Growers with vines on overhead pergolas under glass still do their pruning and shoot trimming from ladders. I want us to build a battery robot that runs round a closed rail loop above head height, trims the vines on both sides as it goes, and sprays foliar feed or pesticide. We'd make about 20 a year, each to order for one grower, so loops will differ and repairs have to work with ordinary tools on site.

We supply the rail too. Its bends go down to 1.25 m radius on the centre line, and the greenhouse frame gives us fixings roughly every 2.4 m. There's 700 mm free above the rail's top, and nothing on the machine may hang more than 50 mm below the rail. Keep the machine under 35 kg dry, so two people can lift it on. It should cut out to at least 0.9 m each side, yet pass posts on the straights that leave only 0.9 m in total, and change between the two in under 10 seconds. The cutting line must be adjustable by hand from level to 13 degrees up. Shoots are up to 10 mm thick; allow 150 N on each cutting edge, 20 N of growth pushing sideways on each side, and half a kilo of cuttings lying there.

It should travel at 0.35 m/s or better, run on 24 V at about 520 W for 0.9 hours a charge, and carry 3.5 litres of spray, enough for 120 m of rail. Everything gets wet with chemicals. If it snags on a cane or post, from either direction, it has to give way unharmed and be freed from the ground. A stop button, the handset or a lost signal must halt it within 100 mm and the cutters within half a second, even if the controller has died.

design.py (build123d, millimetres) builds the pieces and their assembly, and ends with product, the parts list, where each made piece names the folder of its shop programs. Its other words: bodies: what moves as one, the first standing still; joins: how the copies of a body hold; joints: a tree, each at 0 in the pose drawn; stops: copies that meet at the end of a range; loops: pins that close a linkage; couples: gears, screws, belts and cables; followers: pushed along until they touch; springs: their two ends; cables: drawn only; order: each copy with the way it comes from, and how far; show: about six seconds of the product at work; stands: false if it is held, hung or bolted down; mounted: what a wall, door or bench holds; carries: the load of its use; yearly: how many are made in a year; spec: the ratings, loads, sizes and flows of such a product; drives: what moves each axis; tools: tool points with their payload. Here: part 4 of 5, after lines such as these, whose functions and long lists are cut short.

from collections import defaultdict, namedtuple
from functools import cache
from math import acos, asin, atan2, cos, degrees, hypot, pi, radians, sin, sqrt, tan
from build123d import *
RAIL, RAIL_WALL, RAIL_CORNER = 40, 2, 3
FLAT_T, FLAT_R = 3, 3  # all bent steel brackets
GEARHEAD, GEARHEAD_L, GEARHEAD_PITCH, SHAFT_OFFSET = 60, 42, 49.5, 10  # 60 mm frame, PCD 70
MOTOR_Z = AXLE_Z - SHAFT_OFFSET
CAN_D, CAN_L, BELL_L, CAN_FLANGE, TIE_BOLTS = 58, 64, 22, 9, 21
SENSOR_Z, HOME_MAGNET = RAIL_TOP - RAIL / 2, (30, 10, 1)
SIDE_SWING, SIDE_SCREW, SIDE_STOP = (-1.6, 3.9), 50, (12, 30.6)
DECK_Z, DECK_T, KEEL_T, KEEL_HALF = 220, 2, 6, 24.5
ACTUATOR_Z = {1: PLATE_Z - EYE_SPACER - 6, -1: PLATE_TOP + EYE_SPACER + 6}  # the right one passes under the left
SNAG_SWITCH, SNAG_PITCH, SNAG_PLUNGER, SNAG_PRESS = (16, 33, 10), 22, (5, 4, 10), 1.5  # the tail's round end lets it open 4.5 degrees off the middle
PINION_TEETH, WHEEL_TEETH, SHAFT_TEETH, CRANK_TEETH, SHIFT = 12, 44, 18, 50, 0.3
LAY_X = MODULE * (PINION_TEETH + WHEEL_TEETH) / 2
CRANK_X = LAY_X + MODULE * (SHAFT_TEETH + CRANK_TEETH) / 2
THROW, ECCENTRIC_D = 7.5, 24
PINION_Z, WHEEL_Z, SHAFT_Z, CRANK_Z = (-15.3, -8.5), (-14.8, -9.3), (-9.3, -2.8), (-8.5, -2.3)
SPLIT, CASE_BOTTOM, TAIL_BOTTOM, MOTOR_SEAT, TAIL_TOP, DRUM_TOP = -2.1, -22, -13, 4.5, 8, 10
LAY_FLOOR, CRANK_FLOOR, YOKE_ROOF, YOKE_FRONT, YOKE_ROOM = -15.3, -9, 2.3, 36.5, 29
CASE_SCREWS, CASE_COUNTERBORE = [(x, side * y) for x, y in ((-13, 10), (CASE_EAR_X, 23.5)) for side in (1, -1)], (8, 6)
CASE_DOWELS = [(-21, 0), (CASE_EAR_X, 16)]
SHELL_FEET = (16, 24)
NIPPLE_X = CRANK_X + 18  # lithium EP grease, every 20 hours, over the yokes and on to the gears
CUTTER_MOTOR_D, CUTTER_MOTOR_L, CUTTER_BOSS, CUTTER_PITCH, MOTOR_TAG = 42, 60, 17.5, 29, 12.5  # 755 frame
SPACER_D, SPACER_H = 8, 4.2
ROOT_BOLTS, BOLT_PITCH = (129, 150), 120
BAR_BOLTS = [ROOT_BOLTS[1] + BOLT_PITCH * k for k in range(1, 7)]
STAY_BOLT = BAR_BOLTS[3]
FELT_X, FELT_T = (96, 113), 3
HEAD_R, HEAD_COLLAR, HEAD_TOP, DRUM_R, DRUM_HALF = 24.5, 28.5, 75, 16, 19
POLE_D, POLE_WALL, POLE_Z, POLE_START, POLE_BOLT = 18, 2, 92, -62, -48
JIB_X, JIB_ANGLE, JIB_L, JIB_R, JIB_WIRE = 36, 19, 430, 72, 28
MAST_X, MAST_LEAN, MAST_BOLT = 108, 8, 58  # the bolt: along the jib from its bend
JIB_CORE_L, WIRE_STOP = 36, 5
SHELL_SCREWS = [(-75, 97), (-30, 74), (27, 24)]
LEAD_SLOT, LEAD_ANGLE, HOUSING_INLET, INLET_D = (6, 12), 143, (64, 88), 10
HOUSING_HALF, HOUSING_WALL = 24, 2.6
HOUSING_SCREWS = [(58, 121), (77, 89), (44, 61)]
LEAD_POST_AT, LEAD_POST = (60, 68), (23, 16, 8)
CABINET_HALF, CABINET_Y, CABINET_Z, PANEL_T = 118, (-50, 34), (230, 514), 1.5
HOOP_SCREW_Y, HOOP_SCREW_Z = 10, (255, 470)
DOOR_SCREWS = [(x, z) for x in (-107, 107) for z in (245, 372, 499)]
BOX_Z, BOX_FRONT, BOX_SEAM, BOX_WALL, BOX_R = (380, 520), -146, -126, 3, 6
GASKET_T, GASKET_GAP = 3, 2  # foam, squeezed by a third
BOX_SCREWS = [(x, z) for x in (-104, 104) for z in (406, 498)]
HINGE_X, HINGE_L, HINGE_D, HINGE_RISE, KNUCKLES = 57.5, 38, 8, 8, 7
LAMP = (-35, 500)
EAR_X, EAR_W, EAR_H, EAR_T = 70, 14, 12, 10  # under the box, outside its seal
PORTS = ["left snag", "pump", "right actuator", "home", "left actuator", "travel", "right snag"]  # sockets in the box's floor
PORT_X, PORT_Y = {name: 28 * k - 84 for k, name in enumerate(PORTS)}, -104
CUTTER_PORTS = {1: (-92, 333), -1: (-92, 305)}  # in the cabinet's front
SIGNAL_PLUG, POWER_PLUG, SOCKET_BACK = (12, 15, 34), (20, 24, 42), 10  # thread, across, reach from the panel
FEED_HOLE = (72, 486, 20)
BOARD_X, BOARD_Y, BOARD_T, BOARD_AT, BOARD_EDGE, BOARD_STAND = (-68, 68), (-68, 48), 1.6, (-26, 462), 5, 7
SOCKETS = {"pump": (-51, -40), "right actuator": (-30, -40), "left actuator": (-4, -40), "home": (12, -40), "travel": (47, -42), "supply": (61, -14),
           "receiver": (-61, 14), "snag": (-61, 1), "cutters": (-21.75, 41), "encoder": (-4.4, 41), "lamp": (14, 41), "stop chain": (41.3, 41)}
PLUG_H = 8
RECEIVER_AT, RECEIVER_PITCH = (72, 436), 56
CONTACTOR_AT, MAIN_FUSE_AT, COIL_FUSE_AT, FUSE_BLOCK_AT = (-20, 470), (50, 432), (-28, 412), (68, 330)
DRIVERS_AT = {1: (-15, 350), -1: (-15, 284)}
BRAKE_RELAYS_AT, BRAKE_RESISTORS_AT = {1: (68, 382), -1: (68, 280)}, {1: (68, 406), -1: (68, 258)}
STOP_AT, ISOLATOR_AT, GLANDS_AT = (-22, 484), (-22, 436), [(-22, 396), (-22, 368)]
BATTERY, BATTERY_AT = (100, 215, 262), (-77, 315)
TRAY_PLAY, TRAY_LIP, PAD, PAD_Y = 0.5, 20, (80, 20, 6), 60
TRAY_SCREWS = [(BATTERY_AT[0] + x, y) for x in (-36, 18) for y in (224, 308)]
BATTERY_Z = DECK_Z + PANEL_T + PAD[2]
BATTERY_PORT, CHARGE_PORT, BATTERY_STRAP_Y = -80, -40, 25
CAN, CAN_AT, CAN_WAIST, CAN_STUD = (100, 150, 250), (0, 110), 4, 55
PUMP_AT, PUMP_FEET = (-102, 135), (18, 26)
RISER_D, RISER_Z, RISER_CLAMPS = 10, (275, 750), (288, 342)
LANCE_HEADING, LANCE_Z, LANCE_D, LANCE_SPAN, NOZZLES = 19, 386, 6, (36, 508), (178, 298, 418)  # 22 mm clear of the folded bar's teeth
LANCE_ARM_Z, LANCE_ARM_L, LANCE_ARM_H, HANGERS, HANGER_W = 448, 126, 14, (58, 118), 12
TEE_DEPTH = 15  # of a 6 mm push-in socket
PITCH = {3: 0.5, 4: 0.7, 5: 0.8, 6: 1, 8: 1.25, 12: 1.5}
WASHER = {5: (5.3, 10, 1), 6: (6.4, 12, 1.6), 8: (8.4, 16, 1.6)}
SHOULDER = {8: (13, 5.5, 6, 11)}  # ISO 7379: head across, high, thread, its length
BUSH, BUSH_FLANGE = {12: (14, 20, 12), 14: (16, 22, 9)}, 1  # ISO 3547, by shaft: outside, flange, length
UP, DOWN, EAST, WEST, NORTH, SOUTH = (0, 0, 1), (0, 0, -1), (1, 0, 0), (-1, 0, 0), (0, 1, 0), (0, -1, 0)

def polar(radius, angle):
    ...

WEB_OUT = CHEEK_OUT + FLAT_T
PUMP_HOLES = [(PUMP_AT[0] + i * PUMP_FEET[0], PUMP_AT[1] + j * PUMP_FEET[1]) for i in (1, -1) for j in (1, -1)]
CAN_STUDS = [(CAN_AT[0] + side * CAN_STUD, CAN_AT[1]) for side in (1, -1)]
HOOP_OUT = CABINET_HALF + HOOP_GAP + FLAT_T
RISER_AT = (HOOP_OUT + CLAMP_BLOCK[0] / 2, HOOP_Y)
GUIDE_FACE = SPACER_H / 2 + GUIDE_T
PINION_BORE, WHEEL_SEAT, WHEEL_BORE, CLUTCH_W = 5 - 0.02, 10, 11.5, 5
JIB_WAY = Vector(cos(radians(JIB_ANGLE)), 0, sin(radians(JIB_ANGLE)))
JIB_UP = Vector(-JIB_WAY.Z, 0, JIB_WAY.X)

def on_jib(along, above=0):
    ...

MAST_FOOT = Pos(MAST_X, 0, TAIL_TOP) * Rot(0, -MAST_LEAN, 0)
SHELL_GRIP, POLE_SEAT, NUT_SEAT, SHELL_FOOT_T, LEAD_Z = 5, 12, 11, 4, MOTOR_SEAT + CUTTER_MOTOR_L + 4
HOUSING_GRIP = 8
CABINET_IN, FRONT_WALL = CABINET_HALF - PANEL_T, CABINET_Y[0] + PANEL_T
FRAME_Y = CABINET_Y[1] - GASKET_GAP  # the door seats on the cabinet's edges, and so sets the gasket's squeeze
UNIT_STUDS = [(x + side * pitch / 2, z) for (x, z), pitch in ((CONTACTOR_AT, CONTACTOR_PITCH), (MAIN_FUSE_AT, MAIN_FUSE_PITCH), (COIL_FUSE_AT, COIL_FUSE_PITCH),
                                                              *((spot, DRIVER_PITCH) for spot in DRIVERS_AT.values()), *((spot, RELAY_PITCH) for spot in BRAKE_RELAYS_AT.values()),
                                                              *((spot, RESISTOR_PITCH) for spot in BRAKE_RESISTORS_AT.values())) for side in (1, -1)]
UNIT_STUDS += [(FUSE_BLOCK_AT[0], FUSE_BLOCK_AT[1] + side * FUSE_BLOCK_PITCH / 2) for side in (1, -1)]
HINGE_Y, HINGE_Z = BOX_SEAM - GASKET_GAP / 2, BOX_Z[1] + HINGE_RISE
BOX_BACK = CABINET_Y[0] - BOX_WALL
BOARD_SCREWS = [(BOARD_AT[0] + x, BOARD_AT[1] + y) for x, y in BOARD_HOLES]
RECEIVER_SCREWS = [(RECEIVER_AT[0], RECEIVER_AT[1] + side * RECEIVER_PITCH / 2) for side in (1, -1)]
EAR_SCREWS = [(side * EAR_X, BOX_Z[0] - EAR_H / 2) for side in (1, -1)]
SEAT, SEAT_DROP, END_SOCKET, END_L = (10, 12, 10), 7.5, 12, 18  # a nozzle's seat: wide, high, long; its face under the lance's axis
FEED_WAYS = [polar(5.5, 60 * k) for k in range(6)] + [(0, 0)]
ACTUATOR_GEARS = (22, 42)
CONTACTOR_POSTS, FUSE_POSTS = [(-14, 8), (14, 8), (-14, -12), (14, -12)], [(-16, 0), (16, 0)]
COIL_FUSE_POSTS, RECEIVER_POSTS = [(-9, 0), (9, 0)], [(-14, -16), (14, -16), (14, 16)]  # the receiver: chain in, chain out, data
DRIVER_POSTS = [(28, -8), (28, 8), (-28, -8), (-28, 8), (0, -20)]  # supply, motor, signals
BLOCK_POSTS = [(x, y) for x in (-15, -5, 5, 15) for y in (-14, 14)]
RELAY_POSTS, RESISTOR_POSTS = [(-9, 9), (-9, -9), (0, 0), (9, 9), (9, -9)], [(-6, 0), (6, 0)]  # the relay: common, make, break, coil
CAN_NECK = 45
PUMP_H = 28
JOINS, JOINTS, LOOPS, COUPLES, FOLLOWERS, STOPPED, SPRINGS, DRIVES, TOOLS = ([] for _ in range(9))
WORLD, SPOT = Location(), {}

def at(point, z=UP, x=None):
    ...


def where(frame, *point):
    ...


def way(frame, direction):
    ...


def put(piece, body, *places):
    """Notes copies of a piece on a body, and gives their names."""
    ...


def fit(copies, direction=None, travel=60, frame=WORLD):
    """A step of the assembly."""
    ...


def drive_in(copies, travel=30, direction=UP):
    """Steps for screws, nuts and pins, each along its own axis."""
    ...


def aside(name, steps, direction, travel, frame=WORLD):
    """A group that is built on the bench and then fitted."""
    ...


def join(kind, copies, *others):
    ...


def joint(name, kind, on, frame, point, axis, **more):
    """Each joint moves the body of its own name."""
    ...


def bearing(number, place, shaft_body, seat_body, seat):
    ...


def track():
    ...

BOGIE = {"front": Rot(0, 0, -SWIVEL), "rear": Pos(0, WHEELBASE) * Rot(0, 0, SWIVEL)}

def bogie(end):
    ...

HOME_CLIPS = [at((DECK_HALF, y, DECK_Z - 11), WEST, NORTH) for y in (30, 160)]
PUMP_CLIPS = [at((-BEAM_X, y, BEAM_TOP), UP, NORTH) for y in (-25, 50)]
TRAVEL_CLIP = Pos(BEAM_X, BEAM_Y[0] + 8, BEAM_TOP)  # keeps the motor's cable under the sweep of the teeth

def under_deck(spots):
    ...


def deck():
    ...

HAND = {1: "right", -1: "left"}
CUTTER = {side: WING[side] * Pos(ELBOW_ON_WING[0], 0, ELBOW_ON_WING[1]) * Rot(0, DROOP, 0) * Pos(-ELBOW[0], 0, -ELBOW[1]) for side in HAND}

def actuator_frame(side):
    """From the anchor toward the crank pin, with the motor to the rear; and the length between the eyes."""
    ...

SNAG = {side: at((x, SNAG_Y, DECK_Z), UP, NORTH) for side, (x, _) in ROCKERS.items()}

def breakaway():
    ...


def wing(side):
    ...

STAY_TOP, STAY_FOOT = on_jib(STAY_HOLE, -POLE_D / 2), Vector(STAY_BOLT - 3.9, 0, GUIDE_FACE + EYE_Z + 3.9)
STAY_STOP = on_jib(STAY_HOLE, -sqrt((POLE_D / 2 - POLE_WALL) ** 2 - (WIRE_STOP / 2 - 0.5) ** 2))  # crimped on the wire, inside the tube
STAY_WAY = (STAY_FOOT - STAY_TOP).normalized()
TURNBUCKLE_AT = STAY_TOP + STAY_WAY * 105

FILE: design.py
def cutter(side):
    frame, hand = CUTTER[side], HAND[side]
    body, crank, lay, rotor = (f"{hand} {name}" for name in ("head setting", "crank", "pinion shaft", "rotor"))
    here = lambda x, y, z, up=UP: frame * at((x, y, z), up, EAST)
    down = lambda copies, travel=30: fit(copies, UP, travel, frame)
    case, cover = put("Gear case", body, frame), put("Gear cover", body, frame)
    for name, x in ((crank, CRANK_X), (lay, LAY_X), (rotor, 0)):
        joint(name, "hinge", body, frame, (x, 0, CRANK_Z[0]), UP)
    seats = bearing(695, here(LAY_X, 0, LAY_FLOOR, DOWN), lay, body, case) + bearing(688, here(CRANK_X, 0, CRANK_FLOOR, DOWN), crank, body, case)
    dowels = put("Dowel 4x10", body, *(here(x, y, SPLIT - 5) for x, y in CASE_DOWELS))
    join("press", dowels, *case)
    shaft, wheel = put("Pinion shaft", lay, here(LAY_X, 0, 0) * Rot(0, 0, 180 / SHAFT_TEETH)), put("First wheel", lay, here(LAY_X, 0, 0))
    clutch = put("Tolerance ring", lay, here(LAY_X, 0, sum(WHEEL_Z) / 2 - CLUTCH_W / 2))
    join("press", clutch, *shaft, *wheel)
    gear = put("Crank gear", crank, here(CRANK_X, 0, 0))
    steps = fit(case) + down(seats[:2]) + down(seats[2:]) + down(dowels) + aside(lay, fit(shaft) + fit(clutch, DOWN, 15, frame) + fit(wheel, DOWN, 15, frame), UP, 30, frame) + down(gear)

    blades = []
    for name, way_up, throw in ((f"{hand} lower blade", DOWN, -THROW), (f"{hand} upper blade", UP, THROW)):
        blades.append(put("Blade", name, here(0, 0, 0.02 * way_up[2], way_up)))
        joint(name, "slide", body, frame, (BAR_BOLTS[0], 0, 0), EAST, range=[-THROW, THROW])
        LOOPS.append({"between": [name, crank], "type": "slot", "at": where(frame, CRANK_X, throw, way_up[2]), "axis": way(frame, UP), "along": way(frame, NORTH)})
    guides = [put("Guide plate", body, here(0, 0, z)) for z in (-GUIDE_FACE, SPACER_H / 2)]
    felts = [put("Felt wiper", body, here(0, 0, z)) for z in (-GUIDE_FACE, GUIDE_FACE - FELT_T)]
    steps += down(felts[0] + guides[0]) + down(blades[0]) + down(blades[1]) + down(put("Blade spacer", body, *(here(x, 0, -SPACER_H / 2) for x in (*ROOT_BOLTS, *BAR_BOLTS))))
    join("glue", felts[0], *case)
    join("glue", felts[1], *cover)
    steps += down(guides[1]) + drive_in(put("Button screw M5x16", body, *(here(x, 0, -GUIDE_FACE, DOWN) for x in BAR_BOLTS)))
    steps += drive_in(put("Lock nut M5", body, *(here(x, 0, GUIDE_FACE) for x in BAR_BOLTS if x != STAY_BOLT)) + put("Eye nut", body, here(STAY_BOLT, 0, GUIDE_FACE)))

    motor = put("Cutter motor", body, here(0, 0, MOTOR_SEAT)) + put("Cutter rotor", rotor, here(0, 0, MOTOR_SEAT))
    pinion = put("Motor pinion", rotor, frame * Rot(0, 0, 180 / PINION_TEETH))
    join("press", pinion, motor[1])
    mast = put("Mast", body, frame * MAST_FOOT)
    top = fit(cover) + fit(bearing(695, here(LAY_X, 0, SPLIT), lay, body, cover), DOWN, 15, frame) + fit(bearing(688, here(CRANK_X, 0, YOKE_ROOF), crank, body, cover), DOWN, 15, frame)
    top += down(motor) + drive_in(put("Sunk screw M4x12", body, *(here(0, k * CUTTER_PITCH / 2, SPLIT, DOWN) for k in (1, -1)))) + fit(pinion, DOWN, 15, frame)
    top += down(mast) + drive_in(put("Sunk screw M5x16", body, here(MAST_X, 0, GUIDE_FACE, DOWN))) + fit(felts[1], DOWN, 10, frame)
    top += drive_in(put("Grease nipple", body, here(NIPPLE_X, 0, DRUM_TOP) * Rot(0, 0, 90 - 90 * side)), 12)
    steps += aside(f"{hand} gear cover", top, UP, 40, frame)
    steps += drive_in(put("Cap screw M4x20", body, *(here(x, y, CASE_BOTTOM + CASE_COUNTERBORE[1], DOWN) for x, y in CASE_SCREWS[:2]), *(here(x, y, TAIL_TOP) for x, y in CASE_SCREWS[2:]))
                      + put("Button screw M5x20", body, *(here(x, 0, TAIL_TOP) for x in ROOT_BOLTS)), 30)
    COUPLES.append({"follows": lay, "drive": crank, "ratio": -CRANK_TEETH / SHAFT_TEETH, "between": shaft + gear})
    COUPLES.append({"follows": rotor, "drive": lay, "ratio": -WHEEL_TEETH / PINION_TEETH, "between": pinion + wheel})
    DRIVES.append({"joint": crank, "by": motor, "rated": 1.25, "peak": 4, "speed": 8700})  # 0.129 N m x 10.19, less 2% a mesh; the peak is the driver's limit
    TOOLS.append({"on": guides[1][0], "at": where(frame, BAR_BOLTS[2], 0, 0), "payload_kg": 0.5})  # shoots lying on the bar

    jib = put("Jib", body, frame)
    plug = put("Jib plug", body, frame * at(on_jib(JIB_L), tuple(JIB_WAY)))
    core = put("Jib core", body, frame * at(on_jib(MAST_BOLT - JIB_CORE_L / 2), tuple(JIB_WAY), tuple(JIB_UP)))
    stop = put("Wire stop", body, frame * at(STAY_STOP, tuple(JIB_UP)))
    join("press", plug, *jib)
    join("glue", core, *jib)
    steps += fit(jib, tuple(JIB_UP), 30, frame) + drive_in(core, JIB_L) + fit(stop, tuple(JIB_WAY), 25, frame) + drive_in(plug) + drive_in(put("Button screw M5x25", body, frame * at(on_jib(MAST_BOLT, POLE_D / 2), tuple(JIB_UP))))
    sideways = lambda spots, y: [here(x, y, z, NORTH if y > 0 else SOUTH) for x, z in spots]
    steps += fit(put("Right head shell", body, frame), SOUTH, 40, frame) + fit(put("Left head shell", body, frame), NORTH, 40, frame)
    steps += drive_in(put("Tapping screw 2.9x13", body, *sideways(SHELL_SCREWS, SHELL_GRIP)) + put("Button screw M4x30", body, *sideways([(POLE_BOLT, POLE_Z)], POLE_SEAT)), 35)
    steps += drive_in(put("Lock nut M4", body, *sideways([(POLE_BOLT, POLE_Z)], -NUT_SEAT)), 15)
    steps += drive_in(put("Cap screw M3x10", body, *(here(SHELL_FEET[0], k * SHELL_FEET[1], MOTOR_SEAT + SHELL_FOOT_T) for k in (1, -1))), 22)
    halves = put("Right housing", body, frame) + put("Left housing", body, frame)
    steps += fit(halves[:1], SOUTH, 40, frame) + fit(put("Lead post", body, here(LEAD_POST_AT[0], 0, LEAD_POST_AT[1])), NORTH, 30, frame) + fit(halves[1:], NORTH, 40, frame)
    inlet = lambda k: here(HOUSING_INLET[0], k * HOUSING_HALF, HOUSING_INLET[1], (0, k, 0))
    for piece, k in (("Strain relief", side), ("Blanking plug", -side)):
        fitting = put(piece, body, inlet(k))
        join("snap", fitting, halves[k > 0])
        steps += drive_in(fitting, 8)
    steps += fit(put("Turnbuckle", body, frame * at(TURNBUCKLE_AT, tuple(STAY_WAY))), NORTH, 20, frame)
    return steps + drive_in(put("Tapping screw 2.9x16", body, *sideways(HOUSING_SCREWS, HOUSING_GRIP)), 40)


CONTACTOR, MAIN_FUSE, COIL_FUSE = (at((x, FRONT_WALL, z), NORTH, EAST) for x, z in (CONTACTOR_AT, MAIN_FUSE_AT, COIL_FUSE_AT))
DRIVERS = {side: at((x, FRONT_WALL, z), NORTH, EAST) for side, (x, z) in DRIVERS_AT.items()}
BRAKE_RELAYS, BRAKE_RESISTORS = ({side: at((x, FRONT_WALL, z), NORTH, EAST) for side, (x, z) in spots.items()} for spots in (BRAKE_RELAYS_AT, BRAKE_RESISTORS_AT))
FUSE_BLOCK = at((FUSE_BLOCK_AT[0], FRONT_WALL, FUSE_BLOCK_AT[1]), NORTH, UP)
STOP_BUTTON, ISOLATOR, *GLANDS = (at((-CABINET_HALF, y, z), WEST, NORTH) for y, z in (STOP_AT, ISOLATOR_AT, *GLANDS_AT))
ON_BOARD = at((BOARD_AT[0], BOX_BACK - BOARD_STAND, BOARD_AT[1]), SOUTH, EAST)
RECEIVER = at((RECEIVER_AT[0], BOX_BACK - BOARD_STAND, RECEIVER_AT[1]), SOUTH, UP)
PORT = {name: at((x, PORT_Y, BOX_Z[0]), DOWN, NORTH) for name, x in PORT_X.items()} | {f"{HAND[side]} cutter": at((x, CABINET_Y[0], z), SOUTH, EAST) for side, (x, z) in CUTTER_PORTS.items()}
PORT["battery"] = Pos(BATTERY_AT[0], BATTERY_AT[1] + BATTERY_PORT, BATTERY_Z + BATTERY[2])
POWER_PORTS = ["travel", "right cutter", "left cutter", "battery"]


def mine(piece, *places):
    return put(piece, "deck", *places)


def forward(spots, y):
    return [at((x, y, z), SOUTH, EAST) for x, z in spots]


def sockets(names, wall):
    """The sockets and their nuts."""
    pieces = [("Power socket", "Socket nut") if name in POWER_PORTS else ("Signal socket", "Gland nut") for name in names]
    return ([mine(piece, PORT[name])[0] for name, (piece, _) in zip(names, pieces)],
            [mine(piece, PORT[name] * at((0, 0, -wall), DOWN, EAST))[0] for name, (_, piece) in zip(names, pieces)])


def through_door(copies, *moves):
    return [{"put": copies, "path": [*moves, [0, 90, 0]]}]


def plugs():
    return drive_in([copy for name, place in PORT.items() for copy in mine("Power plug" if name in POWER_PORTS else "Signal plug", place)], 12)


def cabinet():
    sides = lambda x, inward: [at((side * x, HOOP_SCREW_Y, z), (-side if inward else side, 0, 0)) for side in (1, -1) for z in HOOP_SCREW_Z]
    pan, ends = mine("Cabinet", WORLD), mine("Cabinet end", Pos(0, 0, CABINET_Z[0]), Pos(0, 0, CABINET_Z[1] - PANEL_T))
    frame, gasket = mine("Cabinet frame", at((0, FRAME_Y, 0), SOUTH, EAST)), mine("Door gasket", at((0, FRAME_Y + GASKET_T, 0), SOUTH, EAST))
    nuts = mine("Clinch nut M5", *(at((x, FRONT_WALL, z), NORTH) for x, z in BOX_SCREWS)) + mine("Clinch nut M4", *sides(CABINET_IN, True))
    studs = mine("Clinch stud M4x10", *(at((x, CABINET_Y[0], z), NORTH) for x, z in UNIT_STUDS))  # flush outside, so that the box needs no holes for them
    catches = mine("Clinch nut M4", *forward(DOOR_SCREWS, FRAME_Y - PANEL_T))
    join("press", nuts + studs, *pan)
    join("press", catches, *frame)
    join("weld", ends + frame, *pan)  # TIG, watertight
    join("weld", ends, *frame)
    join("glue", gasket, *frame)
    steps = fit(pan) + drive_in(nuts, 10) + drive_in(studs, 14, DOWN) + fit(ends, NORTH, 90) + aside("cabinet frame", fit(frame) + drive_in(catches, 10), NORTH, 20)
    ports, locks = sockets([f"{hand} cutter" for hand in HAND.values()], PANEL_T)
    steps += drive_in(ports, 14) + through_door(locks, [0, 14, 0], [20, 0, 0])
    steps += fit(mine("Contactor", CONTACTOR) + mine("Main fuse", MAIN_FUSE) + mine("Coil fuse", COIL_FUSE) + mine("Fuse block", FUSE_BLOCK) + mine("Cutter driver", *DRIVERS.values()), NORTH, 90)
    steps += fit(mine("Brake relay", *BRAKE_RELAYS.values()) + mine("Brake resistor", *BRAKE_RESISTORS.values()), NORTH, 90)
    steps += drive_in(mine("Lock nut M4", *(at((x, FRONT_WALL + 3, z), NORTH) for x, z in UNIT_STUDS)), 50)
    shims = mine("Hoop shim", *(at((side * CABINET_HALF, HOOP_SCREW_Y, z), (side, 0, 0), NORTH) for side in (1, -1) for z in HOOP_SCREW_Z))
    steps = aside("cabinet", steps, NORTH, 90) + fit(shims, SOUTH, 20) + drive_in(mine("Button screw M4x10", *sides(HOOP_OUT, False)), 15)
    steps += drive_in(mine("Gland", *GLANDS), 12) + through_door(mine("Gland nut", *(gland * at((0, 0, -PANEL_T), DOWN, EAST) for gland in GLANDS)), [22, 0, 0])
    steps += drive_in(mine("Stop button", STOP_BUTTON) + mine("Isolator", ISOLATOR), 30)
    steps += through_door(mine("Stop button contacts", STOP_BUTTON) + mine("Isolator contacts", ISOLATOR), [22, 0, 0], [0, 0, -10])
    steps += fit(gasket, NORTH, 20) + fit(mine("Cabinet door", WORLD), NORTH, 20)
    return steps + drive_in(mine("Button screw M4x12", *(at((x, CABINET_Y[1] + PANEL_T, z), NORTH) for x, z in DOOR_SCREWS)), 15)


def strapped(strap, *round_these):
    join("tie", strap, *round_these)
    return [{"put": strap, "in_place": "tied"}]


def battery():
    seat = Pos(*BATTERY_AT, DECK_Z)
    pan, pads = mine("Battery tray", seat), mine("Battery pad", *(seat * Pos(0, side * PAD_Y, PANEL_T) for side in (1, -1)))
    pack = mine("Battery", Pos(*BATTERY_AT, BATTERY_Z))
    join("glue", pads, *pan)
    steps = fit(pan, UP) + drive_in(mine("Button screw M5x12", *(Pos(x, y, DECK_Z + PANEL_T) for x, y in TRAY_SCREWS))) + drive_in(mine("Lock nut M5", *under_deck(TRAY_SCREWS)), 10)
    return steps + fit(pads, UP) + fit(pack, UP) + strapped(mine("Battery strap", seat * Pos(0, BATTERY_STRAP_Y)), *pack, *pan)


def control_box():
    box, lid, gasket = mine("Control box", WORLD), mine("Box lid", WORLD), mine("Box gasket", at((0, BOX_SEAM, 0), SOUTH, EAST))
    inserts = mine("Insert M3", *forward(BOARD_SCREWS + RECEIVER_SCREWS, BOX_BACK - BOARD_STAND))
    ears = mine("Insert M4", *forward(EAR_SCREWS, BOX_SEAM))
    join("press", inserts + ears, *box)  # melted in with an iron
    join("glue", gasket, *box)
    ports, locks = sockets(PORTS, BOX_WALL)
    inner = fit(box) + drive_in(inserts + ears, 10) + drive_in(ports, 14) + drive_in(locks, 10) + fit(mine("Control board", ON_BOARD) + mine("Receiver", RECEIVER), SOUTH, 80)
    inner += drive_in(mine("Button screw M3x6", *forward(BOARD_SCREWS, BOX_BACK - BOARD_STAND - BOARD_T)) + mine("Button screw M3x8", *forward(RECEIVER_SCREWS, BOX_BACK - BOARD_STAND - 3)), 70)
    steps = aside("control box", inner, SOUTH, 60) + drive_in(mine("Sealing washer M5", *forward(BOX_SCREWS, BOX_BACK)), 80)
    steps += drive_in(mine("Button screw M5x8", *forward(BOX_SCREWS, BOX_BACK - WASHER[5][2])), 80)
    steps += drive_in(mine("Grommet", at((FEED_HOLE[0], BOX_BACK, FEED_HOLE[1]), NORTH, EAST)), 20) + fit(gasket, SOUTH, 20)
    lamp = mine("Run lamp", at((LAMP[0], BOX_FRONT + BOX_WALL + 1, LAMP[1]), SOUTH))
    pins = mine("Hinge pin", *(at((side * (HINGE_X - 18), HINGE_Y, HINGE_Z), (side, 0, 0)) for side in (1, -1)))
    join("glue", lamp, *lid)
    join("glue", pins, *box)
    steps += aside("lid", fit(lid) + fit(lamp, NORTH, 20), SOUTH, 30) + drive_in(pins, 45)
    return steps + drive_in(mine("Button screw M4x16", *forward(EAR_SCREWS, BOX_SEAM - EAR_T)), 20)


LANCE = Pos(*RISER_AT) * Rot(0, 0, 90 - LANCE_HEADING)
PUMP, SPRAY_CAN = Pos(*PUMP_AT, DECK_Z) * Rot(0, 0, 180), Pos(*CAN_AT, DECK_Z + PANEL_T) * Rot(0, 0, 90)
along_lance = lambda x: LANCE * at((x, 0, LANCE_Z), EAST, NORTH)
INLET_TEE, END_NOZZLE = along_lance(LANCE_SPAN[0]), along_lance(LANCE_SPAN[1] - END_SOCKET + END_L)

def spray():
    can = mine("Spray can", SPRAY_CAN)
    steps = fit(mine("Pump", PUMP), UP, 320) + drive_in(mine("Cap screw M4x12", *(Pos(x, y, DECK_Z + 4) for x, y in PUMP_HOLES)), 60) + drive_in(mine("Lock nut M4", *under_deck(PUMP_HOLES)), 10)
    pan, studs = mine("Can tray", SPRAY_CAN * Pos(0, 0, -PANEL_T)), mine("Clinch stud M4x10", *(at((x, y, DECK_Z + PANEL_T), DOWN) for x, y in CAN_STUDS))
    join("press", studs, *pan)
    steps += aside("can tray", fit(pan) + fit(studs, UP, 14), UP, 60) + drive_in(mine("Lock nut M4", *under_deck(CAN_STUDS)), 10)
    steps += fit(can, UP, 320) + strapped(mine("Can strap", SPRAY_CAN), *can, *pan)
    riser, arm = mine("Riser", Pos(*RISER_AT, RISER_Z[0])), mine("Lance arm", LANCE * at((0, FLAT_T / 2, LANCE_ARM_Z), SOUTH, EAST))
    hangers, lance = mine("Lance hanger", *(along_lance(x) for x in HANGERS)), mine("Lance", along_lance(LANCE_SPAN[0]))
    seats, end = mine("Nozzle seat", *(along_lance(x - SEAT[2] / 2) for x in NOZZLES)), mine("End seat", along_lance(LANCE_SPAN[1] - END_SOCKET))
    nozzles = mine("Nozzle", *(along_lance(x) * at((0, -SEAT_DROP, 0), SOUTH, EAST) for x in NOZZLES), END_NOZZLE)
    tee = mine("Inlet tee", INLET_TEE)
    join("weld", riser + hangers, *arm)  # TIG
    join("solder", hangers + seats + end, *lance)  # silver, by torch
    join("press", tee, *lance)  # its collet grips the tube, and its O-ring seals
    frame = fit(riser) + fit(arm, EAST, 20, LANCE) + fit(hangers, DOWN, 20) + fit(lance, EAST, 100, LANCE)
    for seat in seats + end:
        frame += fit([seat], EAST, 350, LANCE)
    cap = mine("Riser plug", Pos(*RISER_AT, RISER_Z[1]))
    join("press", cap, *riser)
    steps += aside("lance", frame + drive_in(nozzles, 8) + fit(tee, WEST, TEE_DEPTH + 1, LANCE) + drive_in(cap, 12), UP, 110)
    return steps + drive_in(mine("Set screw M4x5", *(at((RISER_AT[0] + RISER_D / 2 + 5, RISER_AT[1], z), EAST) for z in RISER_CLAMPS)), 12)


ORDER = track() + bogie("front") + bogie("rear") + deck() + wing(1) + wing(-1) + breakaway() + cabinet() + control_box() + spray() + battery() + plugs()


# ---------------------------------------------------------------- Cables, hoses and stays
# Rail        source                                                   volts   amps
# battery     LiFePO4 pack, its plug, 50 A main fuse, isolator         24      30 at work; 85 for 0.3 s with all drives at their peak (the pack gives 100 for 5 s)
# control     2 A fuse behind the isolator; no stop cuts it            24      0.6, for the stop chain and the logic
# logic       converter on the board, from the control rail            5       0.2
# stop chain  from the control rail: stop button, receiver's relay     24      0.5, for the coils of the contactor and of all three brake relays
# switched    100 A contactor                                          24      as the battery; it cuts every drive
# cutters     a 20 A blade fuse each                                   24      11 each; 35 for 0.3 s
# board       15 A blade fuse                                          24      8; 15.2 at the travel motor's peak
# small loads 4 A fuse on the board: actuators, pump, sensor           24      2.7
# Load                       driver or input                                                  cable
# travel motor, 5 A (12.5)   two BTN8982 half bridges, through the brake relay on the board   black, down the right side, with a loop for the swivel
# its encoder                two inputs; the home magnet sets the count to zero               in the motor's cable
# actuators, 0.8 A           a DRV8871 each; their own switches end the stroke                black, to the rear of each case
# their potentiometers       an analogue input each                                           in the actuators' cables
# cutter motors, 11 A (35)   a driver and a brake relay each                                  plus: pale to the right head, red loop to the left; minus: black and coiled to each housing, red on through the jib
# their drivers              enable and speed, both pulled low, and a current input each      through the grommet
# pump, 0.9 A                MOSFET                                                           black, round the cabinet's left side
# home sensor                input with a pull-up                                             black, under the deck
# snag switches              in series on one input; a moved rocker or a cut lead opens it    black, down from the box
# stop chain                 an input, through a divider                                      from the receiver, inside the box
# receiver                   serial input; its relay is the chain's last contact              inside the box
# run lamp                   output                                                           inside the box
# Stop: either stop button, a lost signal or a break in the chain drops the contactor and the brake relays, and only the handset's start key closes the chain again.
# Each fallen relay takes its motor off the driver and puts a resistor across it, so the brakes need neither supply nor controller: the blades stand in 0.15 s (34 A), the robot in 47 mm (7 A).
# The controller stays on and keeps its count. It holds enable and speeds low until the chain is closed and a fresh command comes; with enable low, the travel motor's relay brakes too.
# Snag: the supply stays on. The controller brakes blades and travel, then undoes the last move (travel or fold) until the rocker is back in the middle.
# From then on the handset jogs each drive either way, so a held cane is cut or let go from the ground. The robot reverses at 0.1 m/s, and stops within 5 mm.
# Every plug is coded for its own socket.

CABLES = []
RED, SHEATH, PALE_SHEATH, HOSE, WIRE_ROPE = "#b8453c rubber", "black rubber", "#cfc8bc rubber", "#7a3034 rubber", "stainless steel"


def cable(d, finish, *stretches):
    """Each stretch is (body, frame, points); a point may have its heading after it."""
    nodes = [(body, Vector(where(frame, *p[:3])), Vector(way(frame, p[3])) if len(p) > 3 else None) for body, frame, points in stretches for p in points]
    spots = [spot for _, spot, _ in nodes]
    chord = lambda k: (spots[k + 1] - spots[k]).normalized() if 0 <= k < len(spots) - 1 else Vector()
    CABLES.append({"d": d, "finish": finish, "through": [[body, list(spot), list((heading or chord(k - 1) + chord(k)).normalized())] for k, (body, spot, heading) in enumerate(nodes)]})


def fixed(*points):
    return "deck", WORLD, points


def on_head(side, *points):
    return f"{HAND[side]} head setting", CUTTER[side], points


def socket(name, heading):
    return (*where(ON_BOARD, *SOCKETS[name], BOARD_T + PLUG_H), heading)


def post(column, row, heading):
    """On the fuse block: column 0 is fused plus, column 1 the negative bus; row 3 takes the feed."""
    return (*where(FUSE_BLOCK, *BLOCK_POSTS[2 * row + column], 30), heading)


def behind(name):
    """Into the back of a panel socket."""
    return (*where(PORT[name], 0, 0, -SOCKET_BACK), way(PORT[name], UP))


def plug(name, step=0):
    """Out of a plug."""
    return (*where(PORT[name], step, 0, (POWER_PLUG if name in POWER_PORTS else SIGNAL_PLUG)[2]), way(PORT[name], UP))


def grommet(k):
    """From the cabinet into the box."""
    x, z = FEED_HOLE[0] + FEED_WAYS[k][0], FEED_HOLE[1] - FEED_WAYS[k][1]
    return (x, CABINET_Y[0] + 10, z, SOUTH), (x, BOX_BACK - 12, z, SOUTH)


def in_clip(clip, d):
    return (*where(clip, 0, 0, d / 2 + 3), way(clip, EAST))


def power_leads():
    fuse_in, fuse_out = (where(MAIN_FUSE, x, y, 24) for x, y in FUSE_POSTS[::-1])
    line, load, coil_plus, coil_minus = (where(CONTACTOR, x, y, 44) for x, y in CONTACTOR_POSTS)
    terminal = lambda device, x, y: where(device, x, y, -42)
    from_battery = lambda k: (plug("battery", 3 - 6 * k), (-92 - 8 * k, 205, 563 - 8 * k), (-140, 120, 500 - 24 * k), (-164, 4, GLANDS_AT[k][1] + 6, SOUTH),
                              *((*where(GLANDS[k], 0, 0, z), EAST) for z in (23, -10)))
    cable(6, RED, fixed(*from_battery(0), (-70, -10, 394), (0, 6, 398), (58, 6, 418), (*fuse_in, SOUTH)))
    cable(6, SHEATH, fixed(*from_battery(1), (-70, 4, 374), (0, 18, 380), (68, 12, 368), post(1, 3, SOUTH)))
    cable(6, RED, fixed((*fuse_out, NORTH), (12, -2, 430), (-35, -8, 428), (*terminal(ISOLATOR, 8, 6), WEST)))
    cable(6, RED, fixed((*terminal(ISOLATOR, -8, -6), EAST), (-56, -10, 444, NORTH), (-54, 12, 448), (-40, 18, 459), (*line, SOUTH)))
    cable(6, RED, fixed((*load, NORTH), (8, 20, 446), (36, 20, 400), (50, 8, 366), post(0, 3, SOUTH)))
    for column, finish in enumerate((RED, SHEATH)):
        x, y, z, _ = socket("supply", NORTH)
        cable(3.5, finish, fixed(post(column, 2, NORTH), (90 + 8 * column, 4, 380), (88 + 8 * column, -10, 464), *grommet(2 - column), (58, -100, 478 - 5 * column), (x, y - 24, z + 8), (x, y, z + 2.5 - 5 * column, NORTH)))

    coil_in, coil_out = (where(COIL_FUSE, x, y, 24) for x, y in COIL_FUSE_POSTS)
    chain_in, chain_out, data = (where(RECEIVER, x, y, 34) for x, y in RECEIVER_POSTS)
    cable(3, RED, fixed((*terminal(ISOLATOR, -8, -6), EAST), (-60, -24, 436), (-47, -13, 418), (*coil_in, SOUTH)))
    cable(2.5, RED, fixed((*coil_out, NORTH), (-28, -14, 424), (-52, -30, 440), (-63, -32, 462), (*terminal(STOP_BUTTON, -8, 6), WEST)))
    cable(2.5, RED, fixed((*terminal(STOP_BUTTON, 8, -6), EAST), (-50, -14, 502), (30, -18, 502), *grommet(4), (62, -104, 474), (80, -112, 436), (*chain_in, NORTH)))
    x, y, z, _ = socket("stop chain", NORTH)
    cable(2.5, RED, fixed((*coil_out, NORTH), (-4, -12, 420), (22, -20, 452), (56, -18, 482), *grommet(6), (56, -88, 496), (x + 14, -88, z), (x + 1.25, y, z, NORTH)))
    cable(2.5, RED, fixed((*chain_out, SOUTH), (76, -110, 462), (40, -104, 500), (x + 4, -92, z + 2), (x - 1.25, y, z, NORTH)))
    x, y, z, _ = socket("snag", SOUTH)
    cable(2.5, RED, fixed((x, y, z - 1.25, SOUTH), (x - 2, -96, z - 18), behind("left snag")))
    cable(2.5, RED, fixed((*behind("left snag")[:3], UP), (-66, -118, 404), (66, -118, 404), behind("right snag")))
    cable(2.5, SHEATH, fixed((*behind("right snag")[:3], UP), (74, -114, 410), (30, -118, 420), (x + 20, -108, z - 8), (x, y, z + 1.25, NORTH)))
    cable(2.5, RED, fixed((*coil_plus, NORTH), (-20, 12, 484), (50, 0, 490), *grommet(0), (88, -100, 474), (*chain_out, NORTH)))
    cable(2.5, SHEATH, fixed((*coil_minus, NORTH), (20, 12, 474), (78, 8, 420), (84, -2, 368), post(1, 3, SOUTH)))
    (upper_plus, upper_minus), (lower_plus, lower_minus) = ([where(relay, x, y, 34) for x, y in RELAY_POSTS[3:]] for relay in BRAKE_RELAYS.values())
    cable(2.5, RED, fixed((*coil_plus, NORTH), (-10, 24, 470), (60, 26, 420), (76, 12, 378), (*upper_plus, SOUTH)))
    cable(2.5, RED, fixed((*upper_plus, NORTH), (96, 8, 356), (104, 10, 320), (94, 6, 280), (*lower_plus, SOUTH)))
    cable(2.5, SHEATH, fixed((*upper_minus, NORTH), (92, -2, 380), (94, -4, 356), post(1, 3, SOUTH)))
    cable(2.5, SHEATH, fixed((*lower_minus, NORTH), (90, -2, 300), post(1, 0, SOUTH)))
    x, y, z, _ = socket("receiver", NORTH)
    cable(2.5, SHEATH, fixed((*data, SOUTH), (30, -108, 456), (x + 14, -96, z), (x, y, z, NORTH)))
    x, y, z = where(ON_BOARD, *SOCKETS["lamp"], BOARD_T)
    for step, finish in ((-1.25, RED), (1.25, SHEATH)):
        cable(1.4, finish, fixed((x + step, y, z, SOUTH), (x + step - 30, -95, z - 12), (LAMP[0] + step - 8, -120, LAMP[1] - 3), (LAMP[0] + step, BOX_FRONT + BOX_WALL + 5, LAMP[1], SOUTH)))


def drive_leads():
    for name, port in [(name, name) for name in PORTS if name in SOCKETS] + [("encoder", "travel")]:
        x, y, z, _ = start = socket(name, SOUTH)
        cable(4 if name == "travel" else 3, SHEATH, fixed(start, ((3 * x + PORT_X[port]) / 4, PORT_Y + 10, z - 6), behind(port)))
    bell = WEB_OUT + GEARHEAD_L + CAN_L + BELL_L / 2
    cable(6, SHEATH, fixed(plug("travel"), (72, -96, 310), (108, -68, 288), (126, -46, 262), in_clip(TRAVEL_CLIP, 6), (165, -38, 244), (190, -45, 237), (204, -45, 216), (205, -45, 180)),
          ("front bogie", BOGIE["front"], [(206, -22, 135), (186, -10, 112), (bell, 0, MOTOR_Z - CAN_D / 2, UP)]))
    cable(4, SHEATH, fixed(plug("home"), (16, -88, 308), (50, -60, 280), (64, -56, 232), (72, -46, 211), (104, -28, 205), *(in_clip(clip, 4) for clip in HOME_CLIPS), (120, 225, 185)),
          ("rear bogie", BOGIE["rear"], [(100, -6, 140), (RAIL / 2 + 49, 0, SENSOR_Z, WEST)]))
    cable(4, SHEATH, fixed(plug("pump"), (-60, -96, 312), (-84, -70, 284), (-122, -57, 276), (-137, -46, 254), *(in_clip(clip, 4) for clip in PUMP_CLIPS), (-122, 78, 247), (*where(PUMP, 0, 28, PUMP_H), NORTH)))
    for side, hand in HAND.items():
        cable(4, SHEATH, fixed(plug(f"{hand} actuator"), (-side * 36, PORT_Y - 2, ACTUATOR_Z[side] + 32)),
              (f"{hand} actuator swing", actuator_frame(side)[0], [(sum(ACTUATOR_GEARS) / 2, 35, 0, SOUTH)]))
        end = where(SNAG[side], SNAG_SWITCH[0] / 2, side * SNAG_SWITCH[1] / 2, SNAG_SWITCH[2] / 2)
        cable(3, SHEATH, fixed(plug(f"{HAND[-side]} snag"), (-side * 106, -102, 322), (-side * 126, -76, 286), (-side * 128, -62, 242), (*end, (side, 0, 0))))


def cutter_leads():
    reach = lambda r: (*polar(r, -LEAD_ANGLE), LEAD_Z)
    cable(4, PALE_SHEATH, fixed(plug("right cutter", 2), (-84, -138, 331), (-50, -160, 327), (20, -176, 324), (66, -246, 335)),
          on_head(1, (LEAD_SLOT[0] - 10, 44, 80), (LEAD_SLOT[0] - 1, 27, 84), (*LEAD_SLOT, HEAD_TOP - 1), (MOTOR_TAG, 2, LEAD_Z)))
    cable(4, RED, fixed(plug("left cutter", 2), (-72, -128, 310), (-10, -186, 316), (26, -258, 314), (31, -300, 284), (27, -330, 246), (12, -344, 228), (-14, -345, 231), (-40, -348, 250)),
          ("left fold", WORLD, [(-62, -352, 286), (-80, -354, 318)]),
          on_head(-1, reach(32), reach(18), (0, -10, LEAD_Z), (MOTOR_TAG, -2, LEAD_Z)))
    post_x, post_z = LEAD_POST_AT[0], LEAD_POST_AT[1] + LEAD_POST[2] + 7
    coil = [(x, -235 + 9 * sin(turn), 290 - (x + 48) / 7 + 9 * cos(turn)) for k in range(21) for x, turn in [(-48 + 2.8 * k, k * pi / 2)]]
    slack = [(x, -160 - x / 4 + 12 * sin(turn), 298 - 12 * cos(turn)) for k in range(17) for x, turn in [(3 * k, k * pi / 2)]]  # opening draws the right lead out by 45 mm
    sags = {-1: [(-76, -132, 305), (4, -180, 308), (26, -218, 292), *coil[::-1], (-80, -245, 312), (-100, -252, 332)],
            1: [(-80, -126, 322), (-44, -146, 300), (-16, -168, 288), *slack, (68, -166, 292), (84, -196, 312), (88, -240, 342)]}
    for row, (side, hand) in enumerate(HAND.items()):
        cable(3, RED, on_head(side, (-MOTOR_TAG, 0, LEAD_Z), (-38, 0, 62.5), (-54, 0, 63.5), (-68, 0, 72), (-72.5, 0, 82), (-62, 0, 89, EAST), (POLE_BOLT, 0, 87.5), (20, 0, 92), tuple(on_jib(JIB_WIRE - 10, 1)),
                              (*on_jib(JIB_WIRE, -POLE_D / 2), tuple(-JIB_UP)), (post_x, 0, post_z)))
        cable(4, SHEATH, fixed(plug(f"{hand} cutter", -2), *sags[side]),
              on_head(side, *((HOUSING_INLET[0], side * (HOUSING_HALF + y), HOUSING_INLET[1], (0, -side, 0)) for y in (4, -6)), (post_x, side * 2, post_z - 1, (0, -side, 0))))
        *terminals, signals = (where(DRIVERS[side], x, y, 34) for x, y in DRIVER_POSTS)
        back = behind(f"{hand} cutter")
        for column, finish in enumerate((RED, SHEATH)):
            supply, start = terminals[column], post(column, 1 - row, NORTH)
            cable(4, finish, fixed(start, ((start[0] + supply[0]) / 2, 6 + 6 * column, (start[2] + supply[2]) / 2), (*supply, SOUTH)))
        (common, make, brake), resistor = (where(BRAKE_RELAYS[side], x, y, 34) for x, y in RELAY_POSTS[:3]), [where(BRAKE_RESISTORS[side], x, y, 18) for x, y in RESISTOR_POSTS]
        plus, minus = terminals[2:]
        over = lambda a, b, y: [(a[0] + (b[0] - a[0]) * t, y, a[2] + (b[2] - a[2]) * t) for t in (0.2, 0.8)]
        cable(4, RED, fixed((*plus, NORTH), *over(plus, make, 4), (*make, SOUTH)))
        cable(4, RED, fixed((*common, NORTH), *over(common, back, 14), (back[0] + 2, *back[1:])))
        cable(4, SHEATH, fixed((*minus, NORTH), (minus[0] - 26, 10, (minus[2] + back[2]) / 2), (back[0] - 2, *back[1:])))
        cable(3, RED, fixed((*brake, NORTH), (brake[0] + 3, -2, (brake[2] + resistor[1][2]) / 2), (resistor[1][0], -14, resistor[1][2]), (*resistor[1], SOUTH)))
        cable(3, SHEATH, fixed((*resistor[0], NORTH), *over(resistor[0], minus, -2), (*minus, SOUTH)))
        cable(2.5, SHEATH, fixed((*signals, NORTH), (signals[0] + 20, 2 + 22 * row, signals[2] + 30), (40, -4, 462), *grommet(3 + 2 * row), (40, -96, 494), (-34, -92, 503), socket("cutters", NORTH)))


def hoses():
    neck_x, neck_y, neck_z = where(SPRAY_CAN, 0, CAN_NECK, CAN[2] + 22)
    port = lambda x, heading: [(*where(PUMP, x, -48, PUMP_H + z), heading) for z in (22, 34)]
    socket = [(*where(INLET_TEE, 0, y, -8), DOWN) for y in (22, 10)]
    cable(8, HOSE, fixed((neck_x, neck_y, DECK_Z + 5, UP), (neck_x, neck_y, neck_z, UP), (-60, 136, 530), (-86, 172, 480), (-92, 182, 360), *port(-10, DOWN)[::-1]))
    cable(8, HOSE, fixed(*port(10, UP), (-108, 150, 400), (-84, 78, 505), (20, 56, 536), (100, 52, 540), (129, 50, 505), (*where(LANCE, LANCE_SPAN[0] - 8, 9, LANCE_ARM_Z), DOWN), *socket))


def stays():
    """A wire from the jib's tip carries the outer half of each bar."""
    # Its ends at the turnbuckle and the eye nut are crimped loops
    for side in HAND:
        cable(2, WIRE_ROPE, on_head(side, tuple(STAY_STOP + JIB_UP * WIRE_STOP), (*STAY_TOP, tuple(-JIB_UP)), (*(STAY_TOP + STAY_WAY * 12), tuple(STAY_WAY)), tuple(TURNBUCKLE_AT - STAY_WAY * 13)))
        cable(2, WIRE_ROPE, on_head(side, tuple(TURNBUCKLE_AT + STAY_WAY * 13), tuple(STAY_FOOT)))


for harness in (power_leads, drive_leads, cutter_leads, hoses, stays):
    harness()

# ---------------------------------------------------------------- Materials, finishes and what is bought

S235, C45, FREE_CUTTING, GEAR_STEEL = "mild steel S235", "steel C45", "free-cutting steel 11SMnPb30", "case-hardening steel 16MnCr5"
S355, ALLOY_STEEL, SPRING_STEEL = "structural steel S355", "alloy steel 42CrMo4", "spring steel"
ALUMINIUM, STAINLESS, BRONZE, ACETAL, ASA = "aluminium 6061-T6", "stainless steel 304", "phosphor bronze", "acetal (POM)", "ASA"
CREAM, PALE, FRAME, BLACK, DARK_GREEN = "#e0cfb4 paint", "#d5cabb paint", "#5f5b4e paint", "black paint", "#2b4a3c paint"
GREEN, BLUE_GREY, WHITE = "#2f6457 plastic", "#49626d plastic", "#d8d0c8 plastic"
GALVANISED, ZINC, BLACKENED, BRIGHT, ANODISED = "zinc steel", "zinc steel", "blackened steel", "stainless steel", "#26282a anodised aluminium"

MADE = {
    "Rail": (S235, GALVANISED),
    "Rail stub": (S235, GALVANISED),
    "Cross member": (S235, GALVANISED),
    "Bogie cheek": (ALUMINIUM, BLACK),
    "Inner cheek": (ALUMINIUM, BLACK),
    "Bogie bridge": (S235, BLACK),
    "Wheel core": (ALUMINIUM, "aluminium"),
    "Tyre": ("TPU", "black rubber"),
    "Side roller": (ACETAL, "black plastic"),
    "Roller spacer": (FREE_CUTTING, BLACKENED),
    "Roller pin": (ALLOY_STEEL, BLACKENED),
    "Side arm": (ALUMINIUM, ANODISED),
    "Side pin": (STAINLESS, BRIGHT),
    "Side spring": (STAINLESS, BRIGHT),
    "Side stop": (ACETAL, "black plastic"),
    "Keeper arm": (ALUMINIUM, ANODISED),
    "Keeper axle": (ALLOY_STEEL, BLACKENED),
    "Keeper pivot": (STAINLESS, BRIGHT),
    "Keeper wheel": (ACETAL, "#4a4636 plastic"),
    "Keeper spring": ("stainless steel 304", "stainless steel"),
    "Keeper seat": (ACETAL, "black plastic"),
    "Drive bracket": (S355, CREAM),
    "Keeper hanger": (S355, BLACK),
    "Deck": (S235, FRAME),
    "Keel": (S355, FRAME),
    "Side beam": (S235, CREAM),
    "Hoop": (S235, CREAM),
    "Swivel bush": (BRONZE, "bronze"),
    "Thrust washer": (BRONZE, "bronze"),
    "King pin": (C45, ZINC),
    "Rocker post": ("stainless steel 420", BRIGHT),  # quenched and tempered bar, 1.4021 +QT700
    "Rocker": (ALUMINIUM, ANODISED),
    "Rocker pin": (STAINLESS, BRIGHT),
    "Spring box": (S235, FRAME),
    "Breakaway spring": (STAINLESS, BRIGHT),
    "Spring seat": (ACETAL, "black plastic"),
    "Link sleeve": (ACETAL, "black plastic"),
    "Link yoke": (ALUMINIUM, ANODISED),
    "Wing pin": (C45, BLACKENED),
    "Hub ring": (FREE_CUTTING, ZINC),
    "Wing hub": (ALUMINIUM, DARK_GREEN),
    "Wing plate": (ALUMINIUM, FRAME),
    "Crank pin": (BRONZE, "bronze"),
    "Left upright": (S235, CREAM),
    "Right upright": (S235, CREAM),
    "Elbow upright": (S235, CREAM),
    "Case guide": (S235, CREAM),
    "Elbow strut": (S355, DARK_GREEN),
    "Bar fork": (ASA, GREEN),
    "Gear case": (ALUMINIUM, "#cfc6b2 paint"),
    "Gear cover": (ALUMINIUM, DARK_GREEN),
    "Motor pinion": (GEAR_STEEL, "steel"),
    "First wheel": (GEAR_STEEL, "steel"),
    "Pinion shaft": (GEAR_STEEL, "steel"),
    "Crank gear": (GEAR_STEEL, "steel"),
    "Blade": (SPRING_STEEL, BLACKENED),
    "Guide plate": (SPRING_STEEL, BLACKENED),
    "Blade spacer": (C45, BLACKENED),
    "Felt wiper": ("felt", "grey felt"),
    "Jib": ("aluminium 6063-T6", "aluminium"),
    "Jib core": (ALUMINIUM, "aluminium"),
    "Mast": (ALUMINIUM, PALE),
    "Left head shell": (ASA, GREEN),
    "Right head shell": (ASA, GREEN),
    "Left housing": (ASA, BLUE_GREY),
    "Right housing": (ASA, BLUE_GREY),
    "Cabinet": ("aluminium 5052-H32", PALE),
    "Cabinet end": ("aluminium 5052-H32", PALE),
    "Cabinet frame": ("aluminium 5052-H32", PALE),
    "Cabinet door": ("aluminium 5052-H32", PALE),
    "Door gasket": ("foam", "grey rubber"),
    "Battery tray": ("aluminium 5052-H32", PALE),
    "Can tray": ("aluminium 5052-H32", PALE),
    "Battery pad": ("rubber EPDM", "black rubber"),
    "Control box": (ASA, WHITE),
    "Box lid": (ASA, WHITE),
    "Box gasket": ("foam", "grey rubber"),
    "Control board": ("FR4", "green"),
    "Riser clamp": (S235, CREAM),
    "Riser": (STAINLESS, BRIGHT),
    "Lance arm": (STAINLESS, BRIGHT),
    "Lance hanger": (STAINLESS, BRIGHT),
    "Lance": (STAINLESS, BRIGHT),
    "Nozzle seat": (STAINLESS, BRIGHT),
    "End seat": (STAINLESS, BRIGHT),
}


def thread(male, d, pitch, start, end):
    return {"male": male, "d": d, "pitch": pitch, "from": start, "to": end}


def stainless(name):
    return {"bought": name, "finish": BRIGHT, "material": "stainless steel"}


def bush(d):
    outside, _, long = BUSH[d]
    return {"bought": f"flanged plain bush ISO 3547, {d} x {outside} x {long}, self-lubricating polymer for 80 MPa", "finish": "dark grey plastic", "material": "PA6-GF30"}


def shoulder_screw(d, length):
    _, _, size, long = SHOULDER[d]
    return {**stainless(f"ISO 7379 shoulder screw {d}x{length} M{size} A2"), "threads": [thread(True, size, PITCH[size], (0, 0, 0), (0, 0, -long))]}


GEARMOTOR = "DC gear motor 24 V 80 W, 60 mm frame, 160 rpm, 4 Nm, with Hall encoder"
ACTUATOR = "linear actuator 24 V 12 W, 100 mm stroke, 300 N, self-locking screw, limit switches, potentiometer"
CUTTER_MOTOR = "DC motor RS-755, 24 V 200 W, 14800 rpm"
STOP_SWITCH, MAIN_SWITCH = "latching stop button 22 mm, 1 NC, IP65", "rotary isolator 22 mm, 63 A, IP65"
SIGNAL_PAIR, POWER_PAIR = "coded circular connector M12, IP67, up to 5 poles of 4 A", "coded circular connector M20, IP67, 2 poles of 50 A and 4 signal poles"
WEBBING = "polyester webbing strap 20 mm with cam buckle"
SNAG_UNIT = "sealed micro switch IP67 with sprung roller plunger and gold contacts, with lead"


def connector(name, size, grams, socket):
    d = size[0]
    threads = [thread(True, d, 1.5, (0, 0, 0), (0, 0, -SOCKET_BACK))] * socket + [thread(socket, d, 1, (0, 0, 3), (0, 0, 13 - socket))]
    return {"bought": f"{'panel socket' if socket else 'cable plug'}: {name}", "finish": "black plastic", "material": "PA6", "grams": grams, "threads": threads}


BOUGHT = {
    "Gearmotor": {"bought": GEARMOTOR, "finish": "black paint", "material": "steel", "grams": 1435},
    "Gearmotor end bell": {"bought": GEARMOTOR, "finish": "#c9b48c paint", "material": "aluminium", "grams": 220, "threads": [thread(False, 14, 1, (side * 29, 0, BELL_L / 2), (side * 24, 0, BELL_L / 2)) for side in (1, -1)]},
    "Brush cap": {"bought": "screw cap M14x1 for a carbon brush", "finish": "black plastic", "material": "bakelite", "grams": 2, "threads": [thread(True, 14, 1, (0, 0, 0), (0, 0, 5))]},
    "Gearmotor shaft": {"bought": GEARMOTOR, "finish": "steel", "material": "steel", "grams": 35},
    "Actuator": {"bought": ACTUATOR, "finish": "aluminium", "material": "aluminium", "grams": 300},
    "Actuator rod": {"bought": ACTUATOR, "finish": "stainless steel", "material": "stainless steel", "grams": 70},
    "Cutter motor": {"bought": CUTTER_MOTOR, "finish": "zinc steel", "material": "steel", "grams": 200, "threads": [thread(False, 4, 0.7, (0, y, 0), (0, y, 7)) for y in (CUTTER_PITCH / 2, -CUTTER_PITCH / 2)]},
    "Cutter rotor": {"bought": CUTTER_MOTOR, "finish": "steel", "material": "steel", "grams": 110},
    "Cutter driver": {"bought": "DC motor driver 24 V, 20 A, limited to 35 A, with enable input, start interlock at zero speed, soft start, stall trip, brake and current output",
                      "finish": "black paint", "material": "aluminium", "grams": 130},
    "Brake relay": {"bought": "changeover power relay 40 A, 24 V coil with suppressor, with mounting foot", "finish": "black plastic", "material": "PA6", "grams": 38},
    "Brake resistor": {"bought": "wirewound resistor 0.47 ohm 15 W, aluminium housed", "finish": "aluminium", "material": "aluminium", "grams": 9},
    "Strain relief": {"bought": "strain relief bushing that clamps a 4 mm cable, for a 10 mm hole", "finish": "black plastic", "material": "PA6", "grams": 1},
    "Blanking plug": {"bought": "blanking plug for a 10 mm hole", "finish": BLUE_GREY, "material": "LDPE", "grams": 0.5},
    "Lead post": {"bought": "insulated junction post M4, 50 A", "finish": "black plastic", "material": "PA6", "grams": 8},
    "Tolerance ring": {"bought": "tolerance ring 10 x 11.5 x 5, slipping at 2.5 Nm", "finish": "stainless steel", "material": "stainless steel", "grams": 0.3},
    "Grease nipple": {"bought": "grease nipple DIN 71412 B M6x1", "finish": ZINC, "material": "steel", "grams": 5, "threads": [thread(True, 6, 1, (0, 0, 0), (0, 0, -5.5))]},
    "Snag switch": {"bought": SNAG_UNIT, "finish": "black plastic", "material": "PA6", "grams": 13},
    "Snag switch plunger": {"bought": SNAG_UNIT, "finish": BRIGHT, "material": "stainless steel", "grams": 1},
    "Signal socket": connector(SIGNAL_PAIR, SIGNAL_PLUG, 6, True),
    "Signal plug": connector(SIGNAL_PAIR, SIGNAL_PLUG, 9, False),
    "Power socket": connector(POWER_PAIR, POWER_PLUG, 16, True),
    "Power plug": connector(POWER_PAIR, POWER_PLUG, 26, False),
    "Socket nut": {"bought": "gland lock nut M20x1.5", "finish": "grey plastic", "material": "PA6", "grams": 2, "threads": [thread(False, 20, 1.5, (0, 0, 0), (0, 0, 5))]},
    "Home sensor": {"bought": "Hall proximity switch M12x1, 24 V NPN", "finish": "nickel", "material": "brass", "grams": 25, "threads": [thread(True, 12, 1, (0, 0, 0), (0, 0, 40))]},
    "Home magnet": {"bought": "neodymium block magnet 30 x 10 x 1, nickel-plated", "finish": "nickel", "material": "NdFeB", "grams": 2.3},
    "Battery": {"bought": "LiFePO4 battery 24 V 30 Ah, IP65, with 50 A protection board (100 A for 5 s), thermistor and capped charging socket", "finish": "#23405e plastic", "material": "ABS",
                "grams": 6900, "threads": [thread(True, POWER_PLUG[0], 1, (0, BATTERY_PORT, BATTERY[2] + 3), (0, BATTERY_PORT, BATTERY[2] + 12))]},
    "Battery strap": {"bought": WEBBING, "finish": "black fabric", "material": "fabric", "grams": 40, "flexible": True},
    "Can strap": {"bought": WEBBING, "finish": "black fabric", "material": "fabric", "grams": 40, "flexible": True},
    "Contactor": {"bought": "DC contactor 100 A, 24 V coil with suppressor", "finish": "black plastic", "material": "PA6", "grams": 190},
    "Main fuse": {"bought": "MIDI fuse 50 A in its holder", "finish": "black plastic", "material": "PA6", "grams": 40},
    "Coil fuse": {"bought": "blade fuse 2 A in its holder", "finish": "black plastic", "material": "PA6", "grams": 15},
    "Fuse block": {"bought": "blade fuse block with negative bus: 20 A, 20 A and 15 A", "finish": "black plastic", "material": "PA6", "grams": 80},
    "Receiver": {"bought": "safety radio receiver 433 MHz, 24 V, signal time-out 0.1 s, with monitored stop relay and serial output; sold with its handset", "finish": "black plastic", "material": "ABS", "grams": 70},
    "Stop button": {"bought": STOP_SWITCH, "finish": "red plastic", "material": "PA6", "grams": 25},
    "Stop button contacts": {"bought": STOP_SWITCH, "finish": "black plastic", "material": "PA6", "grams": 25},
    "Isolator": {"bought": MAIN_SWITCH, "finish": "red plastic", "material": "PA6", "grams": 25},
    "Isolator contacts": {"bought": MAIN_SWITCH, "finish": "black plastic", "material": "PA6", "grams": 60},
    "Run lamp": {"bought": "LED 5"},
    "Pump": {"bought": "diaphragm pump 24 V 20 W, 1.2 l/min, safe to run dry, with built-in bypass at 3 bar, strainer, check valve and 8 mm push-in ports", "finish": "black plastic", "material": "PP", "grams": 320},
    "Spray can": {"bought": "HDPE can 3.5 l with vented cap", "finish": "white plastic", "material": "HDPE", "grams": 190},
    "Inlet tee": {"bought": "push-in tee for 6 and 8 mm tube, with drain cock", "finish": "brass", "material": "brass", "grams": 30},
    "Nozzle": {"bought": "hollow-cone misting nozzle M4, 0.6 mm, with its O-ring", "finish": "stainless steel", "material": "stainless steel", "grams": 1, "threads": [thread(True, 4, 0.7, (0, 0, 0), (0, 0, -4))]},
    "Wire stop": {"bought": "crimped stop for 2 mm wire rope", "finish": "stainless steel", "material": "stainless steel", "grams": 0.6},
    "Cable clip 4": {"bought": "adhesive cable clip 4 mm", "finish": "black plastic", "material": "PA6", "grams": 1},
    "Cable clip 6": {"bought": "adhesive cable clip 6 mm", "finish": "black plastic", "material": "PA6", "grams": 1},
    "Turnbuckle": {"bought": "mini turnbuckle M2", "finish": "stainless steel", "material": "stainless steel", "grams": 5},
    "Rubber buffer": {"bought": "rubber buffer 20x18 with female M6 insert", "finish": "#6b4030 rubber", "material": "rubber", "grams": 12, "threads": [thread(False, 6, 1, (0, 0, 0), (0, 0, 8))]},
    "Jib plug": {"bought": "ribbed tube plug 18 mm", "finish": "black plastic", "material": "TPE", "grams": 2},
    "Riser plug": {"bought": "ribbed tube plug 10 mm", "finish": "black plastic", "material": "TPE", "grams": 1},
    "Beam plug": {"bought": "ribbed tube plug 40 x 20", "finish": "#b8a383 plastic", "material": "TPE", "grams": 4},
    "Spring box plug": {"bought": "ribbed tube plug 80 x 30", "finish": "black plastic", "material": "TPE", "grams": 12},
    "Grommet": {"bought": "membrane grommet for a 20 mm hole", "finish": "black rubber", "material": "rubber", "grams": 3},
    "Gland": {"bought": "GLAND M12"},
    "Gland nut": {"bought": "gland lock nut M12x1.5", "finish": "grey plastic", "material": "PA6", "grams": 1, "threads": [thread(False, 12, 1.5, (0, 0, 0), (0, 0, 4.5))]},
    "Eye nut": {"bought": "ring nut M5 with an 8 mm eye", "finish": "stainless steel", "material": "stainless steel", "grams": 6, "threads": [thread(False, 5, 0.8, (0, 0, 0), (0, 0, 7.5))]},
    "Clinch stud M4x10": {"bought": "STUD M4x10"},
    "Large washer M5": stainless("ISO 7093 large washer M5"),
    "Large washer M6": stainless("ISO 7093 large washer M6"),
    "Large washer M8": stainless("ISO 7093 large washer M8"),
    "Roller shim": stainless("shim ring 8 x 10 x 1"),
    "Drag shim": stainless("DIN 988 shim ring 12 x 18 x 1"),
    "Disc spring": stainless("disc spring 23 x 12.2 x 1, free height 1.6"),
    "Hoop shim": stainless("slotted shim for M4, from a set of 0.5 to 2.5 mm"),
    "Side axle": stainless("ISO2338 8x50 A2"),
    "Bush 12": bush(12),
    "Bush 14": bush(14),
    "Sealing washer M5": {"bought": "NYLON M5"},
    "Stop pin": stainless("ISO2338 8x24 A2"),
    "Clip": {"bought": "DIN6799 6"},
    "Dowel 4x10": {"bought": "ISO2338 4x10"},
    "Hinge pin": {"bought": "ISO2338 3x36"},
    "Insert M3": {"bought": "INSERT M3x5"},
    "Insert M4": {"bought": "INSERT M4x6"},
    "Thin nut M12x1": {"bought": "ISO4035 M12x1"},
    "Lock nut M3": {"bought": "ISO10511 M3 stainless"},
    "Lock nut M4": {"bought": "ISO10511 M4 stainless"},
    "Lock nut M5": {"bought": "ISO7040 M5 stainless"},
    "Lock nut M6": {"bought": "ISO7040 M6 stainless"},
    "Clinch nut M4": {"bought": "CLINCH M4"},
    "Clinch nut M5": {"bought": "CLINCH M5"},
    "Washer M6": {"bought": "ISO7089 M6", "material": "stainless steel"},
    "Tapping screw 2.9x13": {"bought": "TAPPING 2.9x13"},
    "Tapping screw 2.9x16": {"bought": "TAPPING 2.9x16"},

    "Shoulder screw 8x30": shoulder_screw(8, 30),
    "Shoulder screw 8x40": shoulder_screw(8, 40),
    "Shoulder screw 8x50": shoulder_screw(8, SIDE_SCREW),
    "Bearing 688 inner": {"bought": "BEARING 688"},
    "Bearing 688 outer": {"bought": "BEARING 688"},
    "Bearing 695 inner": {"bought": "BEARING 695"},
    "Bearing 695 outer": {"bought": "BEARING 695"},
    "Bearing 6002 inner": {"bought": "BEARING 6002"},
    "Bearing 6002 outer": {"bought": "BEARING 6002"},
    "Bearing 6903 inner": {"bought": "BEARING 6903"},
    "Bearing 6903 outer": {"bought": "BEARING 6903"},
}
# Screws that go into tapped metal get medium thread locker; all others have a lock nut, or go into plastic.
SCREW_STANDARDS = {"Cap screw": "ISO4762", "Button screw": "ISO7380", "Sunk screw": "ISO10642", "Set screw": "ISO4026"}
